Hand-over after the visit to a builder of liquid-cooled server racks.

Their technicians can't reach the back of the rack, so today a server's coolant hoses are undone by hand with the row shut down. They want a blind-mate liquid cooling coupling pair: a plug on the server, a socket on the rack manifold. Sliding the server home must open the line; pulling it out, with the rack running, must shut both sides.

- Volume: 50,000 pairs a year.
- Coolant: water with 25% propylene glycol, 6 l/min, up to 60 °C. The loop contains copper cold plates.
- Mating faces to OCP UQDB size 06: nose 14.3 mm outside, 9.75 mm valve bore; socket throat 14.36 to 14.38 mm, funnel 25° to the axis, centre face 9.5 mm; valve travel at least 13.2 mm.
- The same standard sets 6.9 bar working pressure, 20.7 bar without bursting, and Cv 1.55 or more in both directions.
- Ports to ISO 11926: 3/4-16 UNF in the server, tightened to 50 Nm; 7/8-14 UNF in the manifold, 60 Nm. Both are in rigid blocks.
- The rails bring the halves within 1 mm sideways in any direction and within 0.5° of parallel. The server's home position varies by ±0.3 mm along the axis.
- Push to couple, without pressure: under 70 N a pair. The server's own latch can hold 200 N a pair.
- Room: 32 mm across each half. The port faces may be up to 55 mm apart when the server is home; we tell them the exact distance.
- Mass: at most 200 g a pair, as servers are lifted by hand.
- Life: 4,000 matings.
- After parting, the faces may be wet but must not drip onto the electronics.

## Design

**What the rack does to the pair**

Pressure parts the halves over the 14.3 mm nose: 161 mm² × 0.69 MPa = 111 N. The valve springs add to that, and the latch holds 200 N. So the springs may not exceed about 90 N, and the 70 N push limit is the tighter one. Shut and under test, the walls see 2.07 MPa. The ports add a preload of roughly 13 kN each, far more than the coolant does.

**Taking up 1 mm of misalignment**

1. *The nose floats inside the plug.* A fixed nose in a bore opened by 1 mm all round would leave up to 2 mm on one side, more than a 1.78 mm seal cord can fill. A hose behind the plug needs length: the pair takes about 48 of the 55 mm, and 7 mm is no hose.

2. *The float is sealed on a flat face.* A ring round the nose's foot would lose its 0.4 mm of squeeze long before 1 mm of offset. Instead a 15 × 2 O-ring sits in a recess under the nose's flange and slides on the cup's plain floor. With the nose fully forward the gap is 1.6 mm, a squeeze of 20%, at any sideways position.

3. *A screwed cap traps the flange.* Its 18.6 mm hole round the 16.5 mm foot gives 1.05 mm of float. A 0.5 mm PTFE washer lets the flange slide under the cap. At full float flange and cap still overlap by 0.75 mm on the narrow side.

4. *No centring spring.* The nose may sit 1.05 mm off one way and the rails 1 mm the other, 2.05 mm in all; tipping by its end play adds up to 0.29 ÷ 22.6 × 35.4 = 0.45 mm at the tip. The 18.9 mm funnel catches the rounded tip up to 2.7 mm off, enough unless the rails' 0.5° adds another 0.3 mm there.

5. *A short throat allows lean.* Only 3.8 mm of bore guides the nose, so it can lean 0.75° at the tightest fit. A bore as tight down to the sleeve's stop, 7 mm, would allow 0.4°, too little.

**Opening without a drip**

6. *Flat faces.* A hollow 2 mm deep across the 9.75 mm bore would spill 0.15 ml, about three drops, at each parting. So the plug has a flat poppet, and the socket a fixed flat stem inside a sliding sleeve.

7. *The order of the seals is set by lengths.* Counted from contact of the faces, with the stem on its circlip:
   - by 1.75 mm the interface seal, in the socket body, sits on the nose;
   - from 1.85 mm the stem seal, in the sleeve, leaves the stem's head, and is free by 2.6 mm;
   - from 2.2 mm the poppet's seal leaves the nose's lip, and is free by 3.1 mm.

   Parting runs the same list backwards. Gentle leads of 12° and 15° let the springs draw the seals back in. Three vents behind the poppet's seal let pressure out, so that it stays in its groove.

8. *Two springs, 304 stainless wire.* Shut, they press with 19.3 mm × 0.68 N/mm = 13 N (poppet) and 28.1 mm × 0.74 N/mm = 21 N (sleeve). At 13.2 mm of travel they reach 22 + 30 = 52 N. The cap meets the socket's mouth at 14.2 mm, when both springs are still 2.1 mm from solid.

**Getting 6 l/min through a 14.3 mm nose**

9. *The nose's wall is 0.8 mm.* That leaves a 12.7 mm bore and a ring of 46 mm² round the poppet's seal, the narrowest place: 100 cm³/s ÷ 46 mm² = 2.2 m/s. The wall carries 2.07 × 12.7 ÷ (2 × 0.8) = 16 MPa at 20.7 bar.

10. *The other ways are wider.* Five 4.2 mm holes through the stem's carrier give 69 mm², of which the spring's end coil and the circlip's lugs hide at most 20. Inside the stem seal, 52 mm² is left round the 4 mm shank.

**Metal, seals and ports**

11. *316 stainless for all turned pieces.* Aluminium would be lighter but corrodes in a loop with copper. Steel comes to about 160 g a pair, inside the limit, so nothing forces a lighter metal.

12. *EPDM O-rings*, which suit water-glycol and stand well over 60 °C. The valve, stem and interface seals are squeezed about 13% once fitted.

13. *Spanner flats behind the mating ends.* The cup has 27 mm flats and a 26.8 mm cap; the socket has 24 mm flats and a 23 mm mouth. A spanner passes over the front of each.

**Making 50,000 pairs**

- Body, cup, cap, nose, sleeve, poppet, stem, spring seat: turned from bar, which gives pore-free sealing faces. Surfaces that must agree are cut in one holding; for this the socket body's bores step down from the tail.
- Flats, the poppet's windows and the carrier's holes: short milling and drilling operations.
- Steel pieces: deburred, polished, washed, passivated.
- Slide washer: cut from skived PTFE sheet, which sets its thickness.
- Springs: coiled, ends closed and ground, stress-relieved, preset to solid.
- Bought: six O-rings and a 17 mm bore circlip.

**Putting it together**

1. Grease the seals. Fit the valve seal on the poppet and fold the stem seal into the sleeve.
2. Load poppet and spring into the nose from behind; press in the spring seat.
3. Grease the cup's floor and the flange's underside. Lay the float seal in its recess and drop the washer over the nose.
4. Set the nose in the cup. Screw the cap down to its rim with thread locker, and check the float.
5. Fold the interface seal into the socket body. From the tail load sleeve, spring and stem; fit the circlip.
6. Fit both port seals. Leak-test apart and coupled.

**Against the brief**

- *50,000 a year:* to be tested in a pilot run.
- *UQDB06 sizes:* met; throat 14.361 to 14.379 mm, travel 13.2 mm plus 1 mm spare. The valve faces lie 8.6 mm inside the mouth, our own choice, so mating with other makers' halves is to be tested.
- *6.9 and 20.7 bar:* to be tested; the nose's wall has ample margin, 16 MPa against a yield of 205.
- *Cv 1.55:* to be tested; the estimate is 1.65 in the worse direction, a thin margin.
- *Port torques:* to be tested. The cup's 3.3 mm floor is the weak spot, at an estimated 160 MPa against a yield of 205. Oiled threads (friction factor 0.15, not 0.2) would bring 213 MPa, so the floor must be thickened before release.
- *1 mm sideways:* met, 1.05 mm. *0.5° lean:* met, 0.75°. Both extremes at once use up the spare float and are to be tested. If the 1 mm is measured at the port faces, the lean adds 0.2 mm at the throat, against 0.05 mm spare: we must ask the builder, and may have to widen the cap's hole and the funnel.
- *±0.3 mm home position:* not shown, with the port faces set 48.3 mm apart. Travel is then 13.5 to 14.1 mm, or 13.2 at the least when the springs push the nose back by its end play, 0.29 at most. A 0.5° lean brings the cap to the mouth 0.1 mm early, so nothing is left for length tolerances: the spare travel must grow.
- *Push under 70 N:* to be tested. The springs take up to 54 N, which leaves 16 N for seal drag. Steering the nose, before the springs are loaded, takes an estimated 25 N with grease, but 69 N without, so the grease must last all matings.
- *Latch 200 N:* met; 111 + 54 = 165 N.
- *Room:* met; 28 mm across, 48.3 mm between ports.
- *200 g:* met, about 160 g.
- *4,000 matings:* to be tested. With the grease washed off, the sleeve's seals drag an estimated 18 N against 21 N of spring.
- *No drip:* to be tested, above all as the joint between sleeve and nose passes under the interface seal. Pressure also pushes the shut stem 0.2 mm proud, through its end play; the stem seal then starts down its lead at 1.65 mm, just before the interface seal is fully on the nose. The stem's head must be lengthened by more than that 0.1 mm.

design.py (build123d, millimetres) builds the pieces and their assembly, and ends with product, the parts list, where each made piece names the folder of its shop programs. Its other words: bodies: what moves as one, the first standing still; joins: how the copies of a body hold; joints: a tree, each at 0 in the pose drawn; after: joints that move first; holds_by: the pair that keeps a setting, or hand, or load; loose: taken away before the rest moves; stops: copies that meet at the end of a range; followers: pushed along until they touch; springs: their two ends; order: each copy with the way it comes from, and how far; show: about six seconds of the product at work; slack: loose by nature, but captive; part_of: the larger machine; yearly: how many are made in a year; spec: the ratings, loads, sizes and flows of such a product; turn: leaves its place by turning; tools: tool points with their payload; tolerances: datums, sizes and fits that matter, by piece.

FILE: design.py
"""Blind-mate liquid cooling coupling pair, UQDB06: a floating plug and a socket, both flat-faced and dry-break."""

from math import asin, ceil, copysign, cos, degrees, radians, tan

from build123d import *


EDGE = 0.2  # edge break
CHAMFER = 0.3  # edges that a hand meets
SEAL_EDGE, GROOVE_EDGE = 0.15, 0.1  # edges that a seal passes, and edges of its groove
DRILL_POINT = 140  # at the end of a blind hole
LIP_LEAD_ANGLE, STEM_LEAD_ANGLE = 12, 15  # gentle, so that the springs alone draw the valves into their seals

# Mating faces, OCP UQDB06
NOSE_D, VALVE_BORE, FUNNEL_D = 14.3, 9.75, 18.9
SOCKET_BORE, FUNNEL_ANGLE = 14.37, 25
FLOAT = 1.05  # 1 at the least, whatever the scatter
STROKE, SPARE = 13.2, 1  # valve travel when mated, and what is left beyond it
TRAVEL = STROKE + SPARE

# Tails, ISO 11926-3 stud ends: thread, pitch, length, neck diameter, neck width
PLUG_TAIL = (19.05, 25.4 / 16, 11.1, 16.76, 2.5)  # 3/4-16 UNF, tightened to 50 Nm
SOCKET_TAIL = (22.225, 25.4 / 14, 12.7, 19.63, 2.8)  # 7/8-14 UNF, tightened to 60 Nm
NECK_R = 0.4  # under the shoulder
THREAD_DEPTH, THREAD_ROOT, THREAD_ANGLE = 0.613, 1 / 6, 60  # UN form; depth and root width in pitches
FLAT_RUNOUT = 0.5  # radius at the foot of the spanner flats

# O-rings: bore, cord
PLUG_PORT_SEAL, SOCKET_PORT_SEAL = (16.36, 2.21), (19.18, 2.46)  # AS568-908 and -910
FLOAT_SEAL, INTERFACE_SEAL = (15, 2), (14, 1.78)  # squeezed 20 and 13%
VALVE_SEAL, STEM_SEAL = (7, 1.5), (9.5, 1.5)  # on the poppet and in the sleeve, squeezed 13%
VALVE_LAND, VALVE_GROOVE_W = 0.8, 1.9  # behind the faces of poppet and sleeve
VALVE_SEAL_Z = -VALVE_LAND - VALVE_GROOVE_W / 2

# Circlip, DIN 472: groove diameter, lug height, width, plier hole, gap
TAIL_CLIP = (17.8, 3.9, 2.1, 1.7, 4.4)
CLIP_T, CLIP_SLOT = 1, 1.1

# Cup
CUP_D, CUP_AF, CUP_FLAT_H, CUP_TOP, CUP_CHAMFER = 28, 27, 6, 24.8, 0.5
CUP_BORE, FLOOR_Z = 11, 14.4  # the plain floor carries the tail's preload, and the float seal slides on it
CHAMBER_D, CHAMBER_H = 24.9, 4.2  # room for the flange to float

# Nose, from the underside of its flange
PLUG_L = 50
FOOT_D, FOOT_H, FLARE_ANGLE, FLARE_R, TIP_R = 16.5, 14.3, 35, 0.8, 0.4
FLANGE_D, FLANGE_T = 22.6, 3.2  # passes the core of the cup's thread
FLANGE_GAP = 0.2  # end play, 0.11 to 0.29 at the tolerances of cup, cap, flange and washer
RECESS_D, RECESS_H = 18.8, 1.4  # takes the float seal
NOSE_BORE = 12.7  # leaves 46 mm2 round the valve seal, the coolant's narrowest way
LIP_L, LIP_LEAD_D = 5.5, 10.4  # keeps the poppet sealed for 2.2 of travel, and frees it by 3.1
SEAT_BORE, SEAT_DEPTH = 13.6, 4.3
NOSE_Z = FLOOR_Z + FLANGE_GAP
NOSE_L = PLUG_L - NOSE_Z

# Slide washer: it rides on the flange, round the foot, and goes into the cup with the nose
WASHER_OD, WASHER_ID, WASHER_T = FLANGE_D, FOOT_D + 0.2, 0.5

# Spring seat: pressed into the nose; what stands out in the recess is the inner wall of the float seal's groove
SEAT_OD, SEAT_L, SEAT_T = SEAT_BORE + 0.04, 4.2, 0.8
SEAT_LEAD_D, SEAT_LEAD_L = 13.4, 0.45
POCKET_D, WAY_D = 11, 9  # hold the spring and pass the coolant, in seat and poppet
SEAT_Z = NOSE_Z + SEAT_DEPTH - SEAT_L

# Cap, from the underside of its rim
CAP_D, CAP_AF, CAP_T = 26.8, 25, 2.4
CAP_BORE = FOOT_D + 2 * FLOAT
CAP_THREAD, CAP_PITCH, CAP_NECK_D, CAP_NECK_W = 24, 1, 22.6, 1.8  # M24 x 1
SPIGOT_L = CUP_TOP - (NOSE_Z + FLANGE_T + WASHER_T)  # sets the float seal's squeeze

# Poppet, from its face: a head on three posts, and a skirt that runs in the nose and takes the spring
POPPET_D, POPPET_GROOVE_D = VALVE_BORE - 0.1, 7.15
HEAD_L = VALVE_GROOVE_W + 2 * VALVE_LAND
POPPET_SKIRT_D, POPPET_SKIRT_L, POPPET_BORE, LEDGE_T = 12.62, 7.5, 8, 0.8
WINDOWS, WINDOW_D, WINDOW_H, WINDOW_CIRCLE = 3, 10, 4, 13.8  # the windows' height sets the pair's Cv
VENT_D, VENT_L, VENT_CIRCLE = 1, 1.1, 6.9  # let pressure out from under the seal, so that it stays in its groove
POPPET_L = LIP_L + POPPET_SKIRT_L
POPPET_SEAT_L = HEAD_L + WINDOW_H + LEDGE_T

# Socket body
SOCKET_L, MOUTH_D, MOUTH_Z, WAIST_D, WAIST_Z, WAIST_R = 44.5, 23, 37.7, 20, 31.7, 0.5
COLLAR_D, COLLAR_AF, COLLAR_FLAT_H, COLLAR_TOP, COLLAR_CHAMFER = 25.4, 24, 6.5, 24.6, 0.7
SPRING_BORE, CARRIER_BORE, TAIL_CLIP_Z = 16, 17, 1.2
INTERFACE_GROOVE_D, INTERFACE_GROOVE_W, INTERFACE_LAND = 17.4, 2.3, 0.2
RELIEF_D = 14.6  # below the groove, so that only the throat guides the nose, which may lean 1 degree
FACE_Z = SOCKET_L - (PLUG_L - CUP_TOP - CAP_T) + TRAVEL  # the cap meets the mouth at full travel
INTERFACE_GROOVE_Z = FACE_Z - INTERFACE_LAND - INTERFACE_GROOVE_W  # seals on the nose within 1.75 of travel

# Sleeve, from its face: it carries the stem seal, and its skirt runs in the body and takes the spring
SLEEVE_L, SLEEVE_BORE, SLEEVE_GROOVE_D = 3.4, 9.6, 12.15
SLEEVE_SKIRT_D, SLEEVE_SKIRT_L = 15.85, 8  # with play enough to pass the coolant that it displaces
SLEEVE_POCKET_D, SLEEVE_SEAT_L = 14.2, 4.3
SLEEVE_ALL = SLEEVE_L + SLEEVE_SKIRT_L

# Stem, from the underside of its carrier; the head is plain, so it passes the nose's lip without sealing
STEM_HEAD_D, STEM_LEAD_D, SHANK_D, STEM_CONE = 9.5, 8.8, 4, 45
STEM_HEAD_L = 3.6  # keeps the sleeve sealed for 1.85 of travel, and frees it by 2.6, behind the shut poppet
CARRIER_D, CARRIER_T, CARRIER_PLAY = 16.95, 1.5, 0.2  # a slip fit: the head centres itself in its seal
HUB_D, HUB_T = 11.3, 2.5  # centres the spring
PORTS, PORT_D, PORT_CIRCLE = 5, 4.2, 8.9
STEM_Z = TAIL_CLIP_Z + CLIP_T
STEM_L = FACE_Z - STEM_Z

# Springs: outer diameter (held to 0.1), wire, active coils, free length, fitted length; 13 and 21 N shut, 52 N together mated
POPPET_SPRING = (10.7, 0.9, 9, 45.5, PLUG_L - POPPET_SEAT_L - SEAT_Z - SEAT_T)
SLEEVE_SPRING = (13.8, 1.1, 8.5, 56, STEM_L - CARRIER_T - SLEEVE_SEAT_L)

# Tolerances: depths that set the float seal's squeeze, the washer's thickness, and Ra where a seal slides
DEPTH_TOL, WASHER_TOL, SEAL_RA = 0.02, 0.03, 0.4

PLUG_X, PLUG_Y, SOCKET_X, SOCKET_Y = -22.3, -2, 22.3, 2
PLUG_TURN, SOCKET_TURN = 48, 55


def taper(d1, d2, angle):
    """Length of a cone between two diameters."""
    return abs(d1 - d2) / 2 / tan(radians(angle))


def half_section(*corners):
    """Half section of a turned piece, from (diameter, z) corners."""
    return Polygon(*[(d / 2, z) for d, z in corners], align=None)


def rims(piece, *places):
    """The circular edges at (diameter, z)."""
    return [e for e in piece.edges().filter_by(GeomType.CIRCLE) for d, z in places
            if abs(2 * e.radius - d) < 0.001 and abs(e.arc_center.Z - z) < 0.001]


def ring(d1, d2, z, height):
    """A ring of rectangular section: a groove, a washer, or the room of a spring."""
    with BuildPart() as band:
        with BuildSketch(Plane.XY.offset(z)):
            Circle(max(d1, d2) / 2)
            Circle(min(d1, d2) / 2, mode=Mode.SUBTRACT)
        extrude(amount=height)
    return band.part


def seal_groove(face_d, floor_d, z, width):
    """What an O-ring groove with broken edges takes out of a shaft or bore."""
    wall_d = face_d + copysign(2 * GROOVE_EDGE, floor_d - face_d)
    with BuildPart() as groove:
        with BuildSketch(Plane.XZ):
            half_section((face_d, z - GROOVE_EDGE), (wall_d, z), (floor_d, z), (floor_d, z + width),
                         (wall_d, z + width), (face_d, z + width + GROOVE_EDGE))
        revolve(axis=Axis.Z)
    return groove.part


def stud_end(thread, pitch, length, neck_d, neck_w):
    """Corners of a tail, from its chamfered tip through the O-ring's neck to the shoulder."""
    flank = taper(thread, neck_d, 45)
    return [(neck_d, 0), (thread, flank), (thread, length - neck_w - flank), (neck_d, length - neck_w), (neck_d, length)]


def thread_turns(thread, pitch, length, neck_d, neck_w):
    """The groove of a tail's thread, turn by turn, from before the tip into the neck."""
    root, height = thread / 2 - THREAD_DEPTH * pitch, THREAD_DEPTH * pitch + 0.05
    narrow = THREAD_ROOT * pitch / 2
    wide = narrow + height * tan(radians(THREAD_ANGLE / 2))
    with BuildPart() as turn:
        with BuildLine():
            Helix(pitch, pitch, root)
        with BuildSketch(Plane.XZ):
            Polygon((root, -narrow), (root + height, -wide), (root + height, wide), (root, narrow), align=None)
        sweep(is_frenet=True)
    return [Pos(0, 0, k * pitch) * turn.part for k in range(-1, ceil((length - neck_w) / pitch))]


def spanner_flats(across, top, height):
    """What six short flats take away."""
    with BuildPart() as cut:
        with BuildSketch(Plane.XZ):
            with Locations((across / 2, top - height)):
                RectangleRounded(height / 3, 2 * height, FLAT_RUNOUT, align=Align.MIN)
        flat = extrude(amount=across / 5, both=True, mode=Mode.PRIVATE)
        with PolarLocations(0, 6):
            add(flat)
    return cut.part


def make_cup():
    shoulder, chamber_top = PLUG_TAIL[2], FLOOR_Z + CHAMBER_H
    with BuildPart() as cup:
        with BuildSketch(Plane.XZ):
            half_section(*stud_end(*PLUG_TAIL), (CUP_D, shoulder), (CUP_D, CUP_TOP), (CAP_THREAD, CUP_TOP),
                         (CAP_THREAD, chamber_top), (CHAMBER_D, chamber_top), (CHAMBER_D, FLOOR_Z),
                         (CUP_BORE, FLOOR_Z), (CUP_BORE, 0))
        revolve(axis=Axis.Z)
        chamfer(rims(cup, (CUP_D, CUP_TOP)), CUP_CHAMFER)
        chamfer(rims(cup, (CUP_D, shoulder), (CUP_BORE, 0), (CUP_BORE, FLOOR_Z)), CHAMFER)
        chamfer(rims(cup, (CAP_THREAD, CUP_TOP)), EDGE)
        fillet(rims(cup, (PLUG_TAIL[3], shoulder)), NECK_R)
        add(spanner_flats(CUP_AF, CUP_TOP, CUP_FLAT_H), mode=Mode.SUBTRACT)
        for turn in thread_turns(*PLUG_TAIL):
            add(turn, mode=Mode.SUBTRACT)
    return cup.part


def make_cap():
    flank = taper(CAP_THREAD, CAP_NECK_D, 45)
    with BuildPart() as cap:
        with BuildSketch(Plane.XZ):
            half_section((CAP_BORE, -SPIGOT_L), (CAP_NECK_D, -SPIGOT_L), (CAP_THREAD, flank - SPIGOT_L),
                         (CAP_THREAD, -CAP_NECK_W), (CAP_NECK_D, -CAP_NECK_W), (CAP_NECK_D, 0),
                         (CAP_D, 0), (CAP_D, CAP_T), (CAP_BORE, CAP_T))
        revolve(axis=Axis.Z)
        chamfer(rims(cap, (CAP_D, 0), (CAP_D, CAP_T), (CAP_BORE, CAP_T)), EDGE)
        chamfer(rims(cap, (CAP_BORE, -SPIGOT_L)), GROOVE_EDGE)
        with PolarLocations(CAP_AF / 2, 2):  # spanner flats
            Box(CAP_D - CAP_AF, CAP_D, CAP_T, align=(Align.MIN, Align.CENTER, Align.MIN), mode=Mode.SUBTRACT)
    return cap.part


def make_nose():
    lip, flare_top = NOSE_L - LIP_L, FOOT_H + taper(FOOT_D, NOSE_D, FLARE_ANGLE)
    with BuildPart() as nose:
        with BuildSketch(Plane.XZ):
            half_section((SEAT_BORE, RECESS_H), (RECESS_D, RECESS_H), (RECESS_D, 0), (FLANGE_D, 0), (FLANGE_D, FLANGE_T),
                         (FOOT_D, FLANGE_T), (FOOT_D, FOOT_H), (NOSE_D, flare_top), (NOSE_D, NOSE_L), (VALVE_BORE, NOSE_L),
                         (VALVE_BORE, lip + taper(LIP_LEAD_D, VALVE_BORE, LIP_LEAD_ANGLE)), (LIP_LEAD_D, lip),
                         (NOSE_BORE, lip), (NOSE_BORE, SEAT_DEPTH), (SEAT_BORE, SEAT_DEPTH))
        revolve(axis=Axis.Z)
        fillet(rims(nose, (NOSE_D, NOSE_L)), TIP_R)
        fillet(rims(nose, (FOOT_D, FOOT_H), (NOSE_D, flare_top)), FLARE_R)
        chamfer(rims(nose, (VALVE_BORE, NOSE_L), (FLANGE_D, 0)), SEAL_EDGE)
        chamfer(rims(nose, (FLANGE_D, FLANGE_T), (RECESS_D, 0), (SEAT_BORE, RECESS_H), (NOSE_BORE, SEAT_DEPTH)), GROOVE_EDGE)
    return nose.part


def make_poppet():
    point = taper(VENT_D, 0, DRILL_POINT / 2)
    with BuildPart() as poppet:
        with BuildSketch(Plane.XZ):
            half_section((0, 0), (POPPET_D, 0), (POPPET_D, -LIP_L), (POPPET_SKIRT_D, -LIP_L), (POPPET_SKIRT_D, -POPPET_L),
                         (POCKET_D, -POPPET_L), (POCKET_D, -POPPET_SEAT_L), (WAY_D, -POPPET_SEAT_L), (POPPET_BORE, -LIP_L),
                         (POPPET_BORE, -HEAD_L), (0, -HEAD_L))
        revolve(axis=Axis.Z)
        chamfer(rims(poppet, (POPPET_D, 0)), GROOVE_EDGE)
        chamfer(rims(poppet, (POPPET_SKIRT_D, -POPPET_L), (POCKET_D, -POPPET_L)), EDGE)
        chamfer(rims(poppet, (POPPET_SKIRT_D, -LIP_L)), CHAMFER)
        add(seal_groove(POPPET_D, POPPET_GROOVE_D, VALVE_LAND - HEAD_L, VALVE_GROOVE_W), mode=Mode.SUBTRACT)
        with BuildSketch(Plane.XY.offset(-HEAD_L)), PolarLocations(WINDOW_CIRCLE / 2, WINDOWS):  # the coolant's way
            Circle(WINDOW_D / 2)
        extrude(amount=-WINDOW_H, mode=Mode.SUBTRACT)
        with BuildSketch(Plane.XZ.shift_origin((0, 0, -HEAD_L))):
            half_section((0, 0), (VENT_D, 0), (VENT_D, VENT_L - point), (0, VENT_L))
        vent = revolve(axis=Axis.Z, mode=Mode.PRIVATE)
        with PolarLocations(VENT_CIRCLE / 2, WINDOWS):
            add(vent, mode=Mode.SUBTRACT)
    return poppet.part


def make_socket_body():
    shoulder, stop, carrier_seat = SOCKET_TAIL[2], FACE_Z - SLEEVE_L, STEM_Z + CARRIER_T + CARRIER_PLAY
    seal_top = INTERFACE_GROOVE_Z + INTERFACE_GROOVE_W
    with BuildPart() as body:
        with BuildSketch(Plane.XZ):
            half_section(*stud_end(*SOCKET_TAIL), (COLLAR_D, shoulder), (COLLAR_D, COLLAR_TOP), (WAIST_D, COLLAR_TOP),
                         (WAIST_D, WAIST_Z), (MOUTH_D, MOUTH_Z), (MOUTH_D, SOCKET_L), (FUNNEL_D, SOCKET_L),
                         (SOCKET_BORE, SOCKET_L - taper(FUNNEL_D, SOCKET_BORE, FUNNEL_ANGLE)), (SOCKET_BORE, seal_top),
                         (INTERFACE_GROOVE_D, seal_top), (INTERFACE_GROOVE_D, INTERFACE_GROOVE_Z),
                         (RELIEF_D, INTERFACE_GROOVE_Z), (RELIEF_D, stop), (SPRING_BORE, stop), (SPRING_BORE, carrier_seat),
                         (CARRIER_BORE, carrier_seat), (CARRIER_BORE, 0))
        revolve(axis=Axis.Z)
        fillet(rims(body, (SOCKET_TAIL[3], shoulder)), NECK_R)
        fillet(rims(body, (WAIST_D, COLLAR_TOP)), WAIST_R)
        chamfer(rims(body, (COLLAR_D, COLLAR_TOP)), COLLAR_CHAMFER)
        chamfer(rims(body, (MOUTH_D, SOCKET_L)), CHAMFER)
        chamfer(rims(body, (COLLAR_D, shoulder), (CARRIER_BORE, 0)), EDGE)
        chamfer(rims(body, (SOCKET_BORE, seal_top), (RELIEF_D, INTERFACE_GROOVE_Z), (RELIEF_D, stop)), GROOVE_EDGE)
        add(ring(SPRING_BORE, TAIL_CLIP[0], TAIL_CLIP_Z, CLIP_SLOT), mode=Mode.SUBTRACT)
        add(spanner_flats(COLLAR_AF, COLLAR_TOP, COLLAR_FLAT_H), mode=Mode.SUBTRACT)
        for turn in thread_turns(*SOCKET_TAIL):
            add(turn, mode=Mode.SUBTRACT)
    return body.part


def make_sleeve():
    with BuildPart() as sleeve:
        with BuildSketch(Plane.XZ):
            half_section((SLEEVE_BORE, 0), (NOSE_D, 0), (NOSE_D, -SLEEVE_L), (SLEEVE_SKIRT_D, -SLEEVE_L),
                         (SLEEVE_SKIRT_D, -SLEEVE_ALL), (SLEEVE_POCKET_D, -SLEEVE_ALL), (SLEEVE_POCKET_D, -SLEEVE_SEAT_L),
                         (SLEEVE_BORE, -SLEEVE_SEAT_L))
        revolve(axis=Axis.Z)
        fillet(rims(sleeve, (NOSE_D, 0)), TIP_R)
        chamfer(rims(sleeve, (SLEEVE_BORE, 0), (SLEEVE_SKIRT_D, -SLEEVE_L)), SEAL_EDGE)
        chamfer(rims(sleeve, (SLEEVE_SKIRT_D, -SLEEVE_ALL), (SLEEVE_POCKET_D, -SLEEVE_ALL)), EDGE)
        chamfer(rims(sleeve, (SLEEVE_BORE, -SLEEVE_SEAT_L)), CHAMFER)
        add(seal_groove(SLEEVE_BORE, SLEEVE_GROOVE_D, -VALVE_LAND - VALVE_GROOVE_W, VALVE_GROOVE_W), mode=Mode.SUBTRACT)
    return sleeve.part


def make_stem():
    head = STEM_L - STEM_HEAD_L
    lead = head - taper(STEM_HEAD_D, STEM_LEAD_D, STEM_LEAD_ANGLE)
    with BuildPart() as stem:
        with BuildSketch(Plane.XZ):
            half_section((0, 0), (CARRIER_D, 0), (CARRIER_D, CARRIER_T), (HUB_D, CARRIER_T), (HUB_D, HUB_T), (SHANK_D, HUB_T),
                         (SHANK_D, lead - taper(STEM_LEAD_D, SHANK_D, STEM_CONE)), (STEM_LEAD_D, lead), (STEM_HEAD_D, head),
                         (STEM_HEAD_D, STEM_L), (0, STEM_L))
        revolve(axis=Axis.Z)
        fillet(rims(stem, (SHANK_D, HUB_T), (STEM_HEAD_D, STEM_L)), TIP_R)
        chamfer(rims(stem, (CARRIER_D, CARRIER_T), (HUB_D, HUB_T)), SEAL_EDGE)
        with PolarLocations(PORT_CIRCLE / 2, PORTS, 180 / PORTS):  # the coolant's way through the carrier
            Cylinder(PORT_D / 2, HUB_T, align=(Align.CENTER, Align.CENTER, Align.MIN), mode=Mode.SUBTRACT)
    return stem.part


def make_slide_washer():
    return ring(WASHER_ID, WASHER_OD, 0, WASHER_T)


def make_spring_seat():
    with BuildPart() as seat:
        with BuildSketch(Plane.XZ):
            half_section((WAY_D, 0), (SEAT_OD, 0), (SEAT_OD, SEAT_L - SEAT_LEAD_L), (SEAT_LEAD_D, SEAT_L), (POCKET_D, SEAT_L),
                         (POCKET_D, SEAT_T), (WAY_D, SEAT_T))
        revolve(axis=Axis.Z)
        chamfer(rims(seat, (SEAT_OD, 0), (WAY_D, 0)), EDGE)
        chamfer(rims(seat, (POCKET_D, SEAT_L)), CHAMFER)
    return seat.part


def spring(outer, wire, coils, free, fitted):
    return ring(outer - 2 * wire, outer, 0, fitted)


def make_poppet_spring():
    return spring(*POPPET_SPRING)


def make_sleeve_spring():
    return spring(*SLEEVE_SPRING)


def make_o_ring(bore, cord):
    with BuildPart() as seal:
        Torus((bore + cord) / 2, cord / 2)
    return seal.part


def make_circlip(groove, lug, width, hole, gap):
    outer = groove / 2
    reach = outer - lug + hole  # plier holes from the axis
    turn = asin((gap / 2 + hole) / reach)
    with BuildPart() as clip:
        with BuildSketch() as flat:
            Circle(outer + width)
            with Locations((0, -0.2 * width)):
                Circle(outer - 0.8 * width, mode=Mode.SUBTRACT)  # it thins toward the lugs
            with Locations(Rot(0, 0, degrees(turn)) * Pos(-gap / 4, -outer)):
                Rectangle(2 * hole + gap / 2, 2 * lug)
            mirror(about=Plane.YZ)
            Circle(outer, mode=Mode.INTERSECT)
            Rectangle(gap, groove, align=(Align.CENTER, Align.MAX), mode=Mode.SUBTRACT)
            fillet(flat.vertices(), 0.2 * width)
            with Locations((0, -reach * cos(turn))), GridLocations(gap + 2 * hole, 0, 2, 1):
                Circle(hole / 2, mode=Mode.SUBTRACT)
        extrude(amount=CLIP_T)
    return clip.part


def in_plug(z):
    return Location((PLUG_X, PLUG_Y, z), (0, 0, PLUG_TURN))


def in_socket(z):
    return Location((SOCKET_X, SOCKET_Y, z), (0, 0, SOCKET_TURN))

if __name__ == "__main__":
    assembly = Compound(children=[
        in_socket(0) * make_socket_body(),  # Socket body-1
        in_socket(INTERFACE_GROOVE_Z + INTERFACE_GROOVE_W / 2) * make_o_ring(*INTERFACE_SEAL),  # Interface seal-1
        in_socket(FACE_Z) * make_sleeve(),  # Sleeve-1
        in_socket(FACE_Z + VALVE_SEAL_Z) * make_o_ring(*STEM_SEAL),  # Stem seal-1
        in_socket(STEM_Z + CARRIER_T) * make_sleeve_spring(),  # Sleeve spring-1
        in_socket(STEM_Z) * make_stem(),  # Stem-1
        in_socket(TAIL_CLIP_Z) * make_circlip(*TAIL_CLIP),  # Socket circlip-1
        in_socket(SOCKET_TAIL[2] - SOCKET_PORT_SEAL[1] / 2) * make_o_ring(*SOCKET_PORT_SEAL),  # Socket port seal-1
        in_plug(0) * make_cup(),  # Cup-1
        in_plug(NOSE_Z) * make_nose(),  # Nose-1
        in_plug(PLUG_L) * make_poppet(),  # Poppet-1
        in_plug(PLUG_L + VALVE_SEAL_Z) * make_o_ring(*VALVE_SEAL),  # Valve seal-1
        in_plug(SEAT_Z + SEAT_T) * make_poppet_spring(),  # Poppet spring-1
        in_plug(SEAT_Z) * make_spring_seat(),  # Spring seat-1
        in_plug((FLOOR_Z + NOSE_Z + RECESS_H) / 2) * make_o_ring(*FLOAT_SEAL),  # Float seal-1
        in_plug(NOSE_Z + FLANGE_T) * make_slide_washer(),  # Slide washer-1
        in_plug(CUP_TOP) * make_cap(),  # Cap-1
        in_plug(PLUG_TAIL[2] - PLUG_PORT_SEAL[1] / 2) * make_o_ring(*PLUG_PORT_SEAL),  # Plug port seal-1
    ])

STAINLESS = {"material": "stainless steel 316", "finish": "polished stainless steel"}
SPRING_WIRE = {"material": "stainless steel 304", "finish": "stainless steel"}
CLIP = {"material": "stainless spring steel 301", "finish": "stainless steel", "flexible": True}
EPDM = {"material": "rubber EPDM", "finish": "black rubber"}  # 70 Shore A, fitted with grease
COOLANT = {"of": "PG25", "lpm": 6, "bar": 6.9}
PASSAGE = {**COOLANT, "bore": 7.5}  # no round bore, but rings and ports of that area or more
APART, MATED = {"mate.turn": 0, "mate.slide": 0}, {"mate.turn": 180, "mate.slide": 0}
UP, DOWN = [0, 0, 1], [0, 0, -1]
LIFT = 32
PIVOT = [(PLUG_X + SOCKET_X) / 2, (PLUG_Y + SOCKET_Y) / 2, (PLUG_L + FACE_Z - TRAVEL) / 2]


def plug_at(z):
    return [PLUG_X, PLUG_Y, z]


def socket_at(z):
    return [SOCKET_X, SOCKET_Y, z]


def cap_thread(male, start, end):
    return [{"male": male, "d": CAP_THREAD, "pitch": CAP_PITCH, "from": [0, 0, start], "to": [0, 0, end]}]


def on_face(d1, d2, z):
    return [(d1 + d2) / 4, 0, z]


def depth(d1, d2, z, band=DEPTH_TOL, **finish):
    return {"at": on_face(d1, d2, z), "place": band, **finish}


def diameter(d, z, size, **finish):
    return {"at": [d / 2, 0, z], "size": size, **finish}


product = {
    "name": "Blind-mate liquid cooling coupling pair, UQDB06",
    "yearly": 50000,
    "part_of": "liquid-cooled server rack",
    "pieces": {
        "Socket body": {"folder": "socket_body", **STAINLESS},
        "Sleeve": {"folder": "sleeve", **STAINLESS},
        "Stem": {"folder": "stem", **STAINLESS},
        "Cup": {"folder": "cup", **STAINLESS, "threads": cap_thread(False, CUP_TOP, FLOOR_Z + CHAMBER_H)},
        "Cap": {"folder": "cap", **STAINLESS, "threads": cap_thread(True, -CAP_NECK_W, -SPIGOT_L)},
        "Nose": {"folder": "nose", **STAINLESS},
        "Poppet": {"folder": "poppet", **STAINLESS},
        "Spring seat": {"folder": "spring_seat", **STAINLESS},
        "Slide washer": {"folder": "slide_washer", "material": "PTFE", "finish": "white plastic"},
        "Poppet spring": {"folder": "poppet_spring", **SPRING_WIRE},
        "Sleeve spring": {"folder": "sleeve_spring", **SPRING_WIRE},
        "Socket circlip": {"bought": "bore circlip DIN 472 17 x 1, groove 17.8 x 1.1, stainless", **CLIP},
        "Valve seal": {"bought": "ORING %gx%g" % VALVE_SEAL, **EPDM},
        "Stem seal": {"bought": "ORING %gx%g" % STEM_SEAL, **EPDM},
        "Interface seal": {"bought": "ORING %gx%g" % INTERFACE_SEAL, **EPDM},
        "Float seal": {"bought": "ORING %gx%g" % FLOAT_SEAL, **EPDM},
        "Plug port seal": {"bought": "ORING %gx%g" % PLUG_PORT_SEAL, **EPDM},
        "Socket port seal": {"bought": "ORING %gx%g" % SOCKET_PORT_SEAL, **EPDM},
    },
    "tolerances": {
        "Cup": {"datums": [on_face(CAP_THREAD, CUP_AF, CUP_TOP), [CUP_D / 2, 0, FLOOR_Z + 1]],
                "features": [depth(CUP_BORE, CHAMBER_D, FLOOR_Z, ra=SEAL_RA)]},
        "Cap": {"datums": [on_face(CAP_NECK_D, CAP_AF, 0), [CAP_BORE / 2, 0, CAP_T / 2]],
                "features": [depth(CAP_BORE, CAP_NECK_D, -SPIGOT_L)]},
        "Slide washer": {"datums": [on_face(WASHER_ID, WASHER_OD, 0)],
                         "features": [depth(WASHER_ID, WASHER_OD, WASHER_T, WASHER_TOL)]},
        "Nose": {"datums": [on_face(FOOT_D, FLANGE_D, FLANGE_T), [NOSE_D / 2, 0, NOSE_L - 1]], "features": [
            depth(RECESS_D, FLANGE_D, 0), depth(SEAT_BORE, RECESS_D, RECESS_H), diameter(SEAT_BORE, SEAT_DEPTH - 1, "JS7"),
            diameter(NOSE_D, NOSE_L - 1, "js7", ra=SEAL_RA), diameter(VALVE_BORE, NOSE_L + VALVE_SEAL_Z, "H8", ra=SEAL_RA)]},
        "Spring seat": {"features": [diameter(SEAT_OD, SEAT_L / 2, "js7")]},
        "Poppet": {"features": [diameter(POPPET_GROOVE_D, VALVE_SEAL_Z, "js9")]},
        "Socket body": {"features": [diameter(SOCKET_BORE, FACE_Z + 1, "JS7"),
                                     diameter(INTERFACE_GROOVE_D, INTERFACE_GROOVE_Z + 1, "JS9")]},
        "Sleeve": {"features": [diameter(NOSE_D, VALVE_SEAL_Z, "h8", ra=SEAL_RA), diameter(SLEEVE_GROOVE_D, VALVE_SEAL_Z, "JS9")]},
        "Stem": {"features": [diameter(STEM_HEAD_D, STEM_L + VALVE_SEAL_Z, "h8", ra=SEAL_RA)]},
    },
    "bodies": {
        "socket": ["Socket body-1"],
        "sleeve": ["Sleeve-1", "Stem seal-1"],
        "plug": ["Cup-1", "Cap-1", "Plug port seal-1"],
        "nose": ["Nose-1", "Spring seat-1", "Poppet spring-1", "Float seal-1", "Slide washer-1"],
        "poppet": ["Poppet-1", "Valve seal-1"],
    },
    "joins": [
        ["Cap-1", "Cup-1", "glue"],  # anaerobic thread locker, on the dry side of the float seal
        ["Spring seat-1", "Nose-1", "press"],
    ],
    "joints": [
        {"name": "mate", "type": "turn-slide", "on": "socket", "moves": "plug", "at": PIVOT, "axis": UP,
         "about": [PLUG_Y - SOCKET_Y, SOCKET_X - PLUG_X, 0], "range": {"slide": [0, LIFT], "turn": [0, 180]},
         "after": {"mate.slide": LIFT}, "loose": True},
        # the nose is captive but free to float as far in every direction across its axis, against the seal's drag
        # the funnel tips the flange onto the cup's floor: both are coated with PFPE grease, on the float seal's dry side
        {"name": "float", "type": "slide", "on": "plug", "moves": "nose", "at": plug_at(NOSE_Z), "axis": [1, 0, 0],
         "range": [-FLOAT, FLOAT], "slack": True, "holds_by": ["Float seal-1", "Cup-1"]},
        {"name": "poppet", "type": "slide", "on": "nose", "moves": "poppet", "at": plug_at(PLUG_L), "axis": DOWN,
         "range": [0, TRAVEL], "after": MATED},
        {"name": "sleeve", "type": "slide", "on": "socket", "moves": "sleeve", "at": socket_at(FACE_Z), "axis": DOWN,
         "range": [0, TRAVEL], "after": MATED},
    ],
    "stops": [
        {"joint": "float", "at": -FLOAT, "between": ["Nose-1", "Cap-1"]},
        {"joint": "float", "at": FLOAT, "between": ["Nose-1", "Cap-1"]},
        {"joint": "poppet", "at": 0, "between": ["Poppet-1", "Nose-1"]},
        {"joint": "sleeve", "at": 0, "between": ["Sleeve-1", "Socket body-1"]},
    ],
    "followers": [
        {"joint": "poppet", "between": ["Poppet-1", "Stem-1"], "toward": -1},
        {"joint": "sleeve", "between": ["Sleeve-1", "Nose-1"], "toward": -1},
    ],
    "springs": [
        {"copy": "Poppet spring-1", "from": ["nose", plug_at(SEAT_Z + SEAT_T)],
         "to": ["poppet", plug_at(PLUG_L - POPPET_SEAT_L)]},
        {"copy": "Sleeve spring-1", "from": ["socket", socket_at(STEM_Z + CARRIER_T)],
         "to": ["sleeve", socket_at(FACE_Z - SLEEVE_SEAT_L)]},
    ],
    "order": [
        {"group": "sleeve", "steps": [
            {"put": ["Sleeve-1"]},
            {"put": ["Stem seal-1"], "from": UP, "travel": 6}]},  # folded to pass the bore
        {"group": "socket", "steps": [
            {"put": ["Socket body-1"]},
            {"put": ["Interface seal-1"], "from": UP, "travel": 15},  # folded to pass the throat
            {"put": ["@sleeve"], "from": DOWN, "travel": 40},
            {"put": ["Sleeve spring-1"], "from": DOWN, "travel": 35},
            {"put": ["Stem-1"], "from": DOWN, "travel": 40},
            {"put": ["Socket circlip-1"], "from": DOWN, "travel": 6},
            {"put": ["Socket port seal-1"], "from": DOWN, "travel": 16}]},
        {"group": "poppet", "steps": [{"put": ["Poppet-1"]}, {"put": ["Valve seal-1"], "from": UP, "travel": 6}]},
        {"group": "nose", "steps": [
            {"put": ["Nose-1"]},
            {"put": ["@poppet"], "from": DOWN, "travel": 40},
            {"put": ["Poppet spring-1"], "from": DOWN, "travel": 32},
            {"put": ["Spring seat-1"], "from": DOWN, "travel": 8},
            {"put": ["Float seal-1"], "from": DOWN, "travel": 6},
            {"put": ["Slide washer-1"], "from": UP, "travel": 36}]},
        {"group": "plug", "steps": [
            {"put": ["Cup-1"]},
            {"put": ["@nose"], "from": UP, "travel": 15},
            {"put": ["Cap-1"], "from": UP, "travel": 36},
            {"put": ["Plug port seal-1"], "from": DOWN, "travel": 14}]},
        {"put": ["@socket"]},
        {"put": ["@plug"], "from": UP, "travel": 30},
    ],
    "spec": {
        # nose and mouth are UQDB06, the blind-mate kind, with the sealing sizes of UQD06 and no ball groove
        "mates": [["Nose-1", "UQD06 plug"], ["Socket body-1", "UQD06 socket"],
                  ["Cup-1", "3/4-16 UNF"], ["Socket body-1", "7/8-14 UNF"]],
        # the cup is pulled by its server, whose own latch holds the pair mated against 170 N
        "swap": {"pull": UP, "grip": "Cup-1", "tools": False},
        "grams": 160,
        "loop": COOLANT,
        "floats": {"Nose-1": FLOAT},
        "flows": [
            {**PASSAGE, "in": socket_at(0.5), "out": socket_at(SOCKET_L - 1),
             "open": {**APART, "sleeve": STROKE}, "shut": {**APART, "sleeve": 0}},
            {**PASSAGE, "in": plug_at(0.5), "out": plug_at(PLUG_L - 0.3),
             "open": {**APART, "poppet": STROKE}, "shut": {**APART, "poppet": 0}},
            {**PASSAGE, "in": socket_at(0.5), "out": socket_at(PLUG_L - 1),  # through both valves of the mated pair
             "open": {**MATED, "sleeve": TRAVEL, "poppet": TRAVEL}}],
        "loads": [{"in": copy, "bar": COOLANT["bar"]} for copy in ("Socket body-1", "Nose-1", "Cup-1")],
    },
    "show": [
        {"move": {"float": FLOAT}, "seconds": 0.3},
        {"move": {"float": -FLOAT}, "seconds": 0.4},
        {"move": {"float": 0}, "seconds": 0.3},
        {"move": {"mate.slide": LIFT}, "seconds": 0.7},
        {"move": {"mate.turn": 180}, "seconds": 1.2},
        {"move": {"mate.slide": SPARE}, "seconds": 1.8},
        {"move": {"mate.slide": LIFT}, "seconds": 1.3},
    ],
}
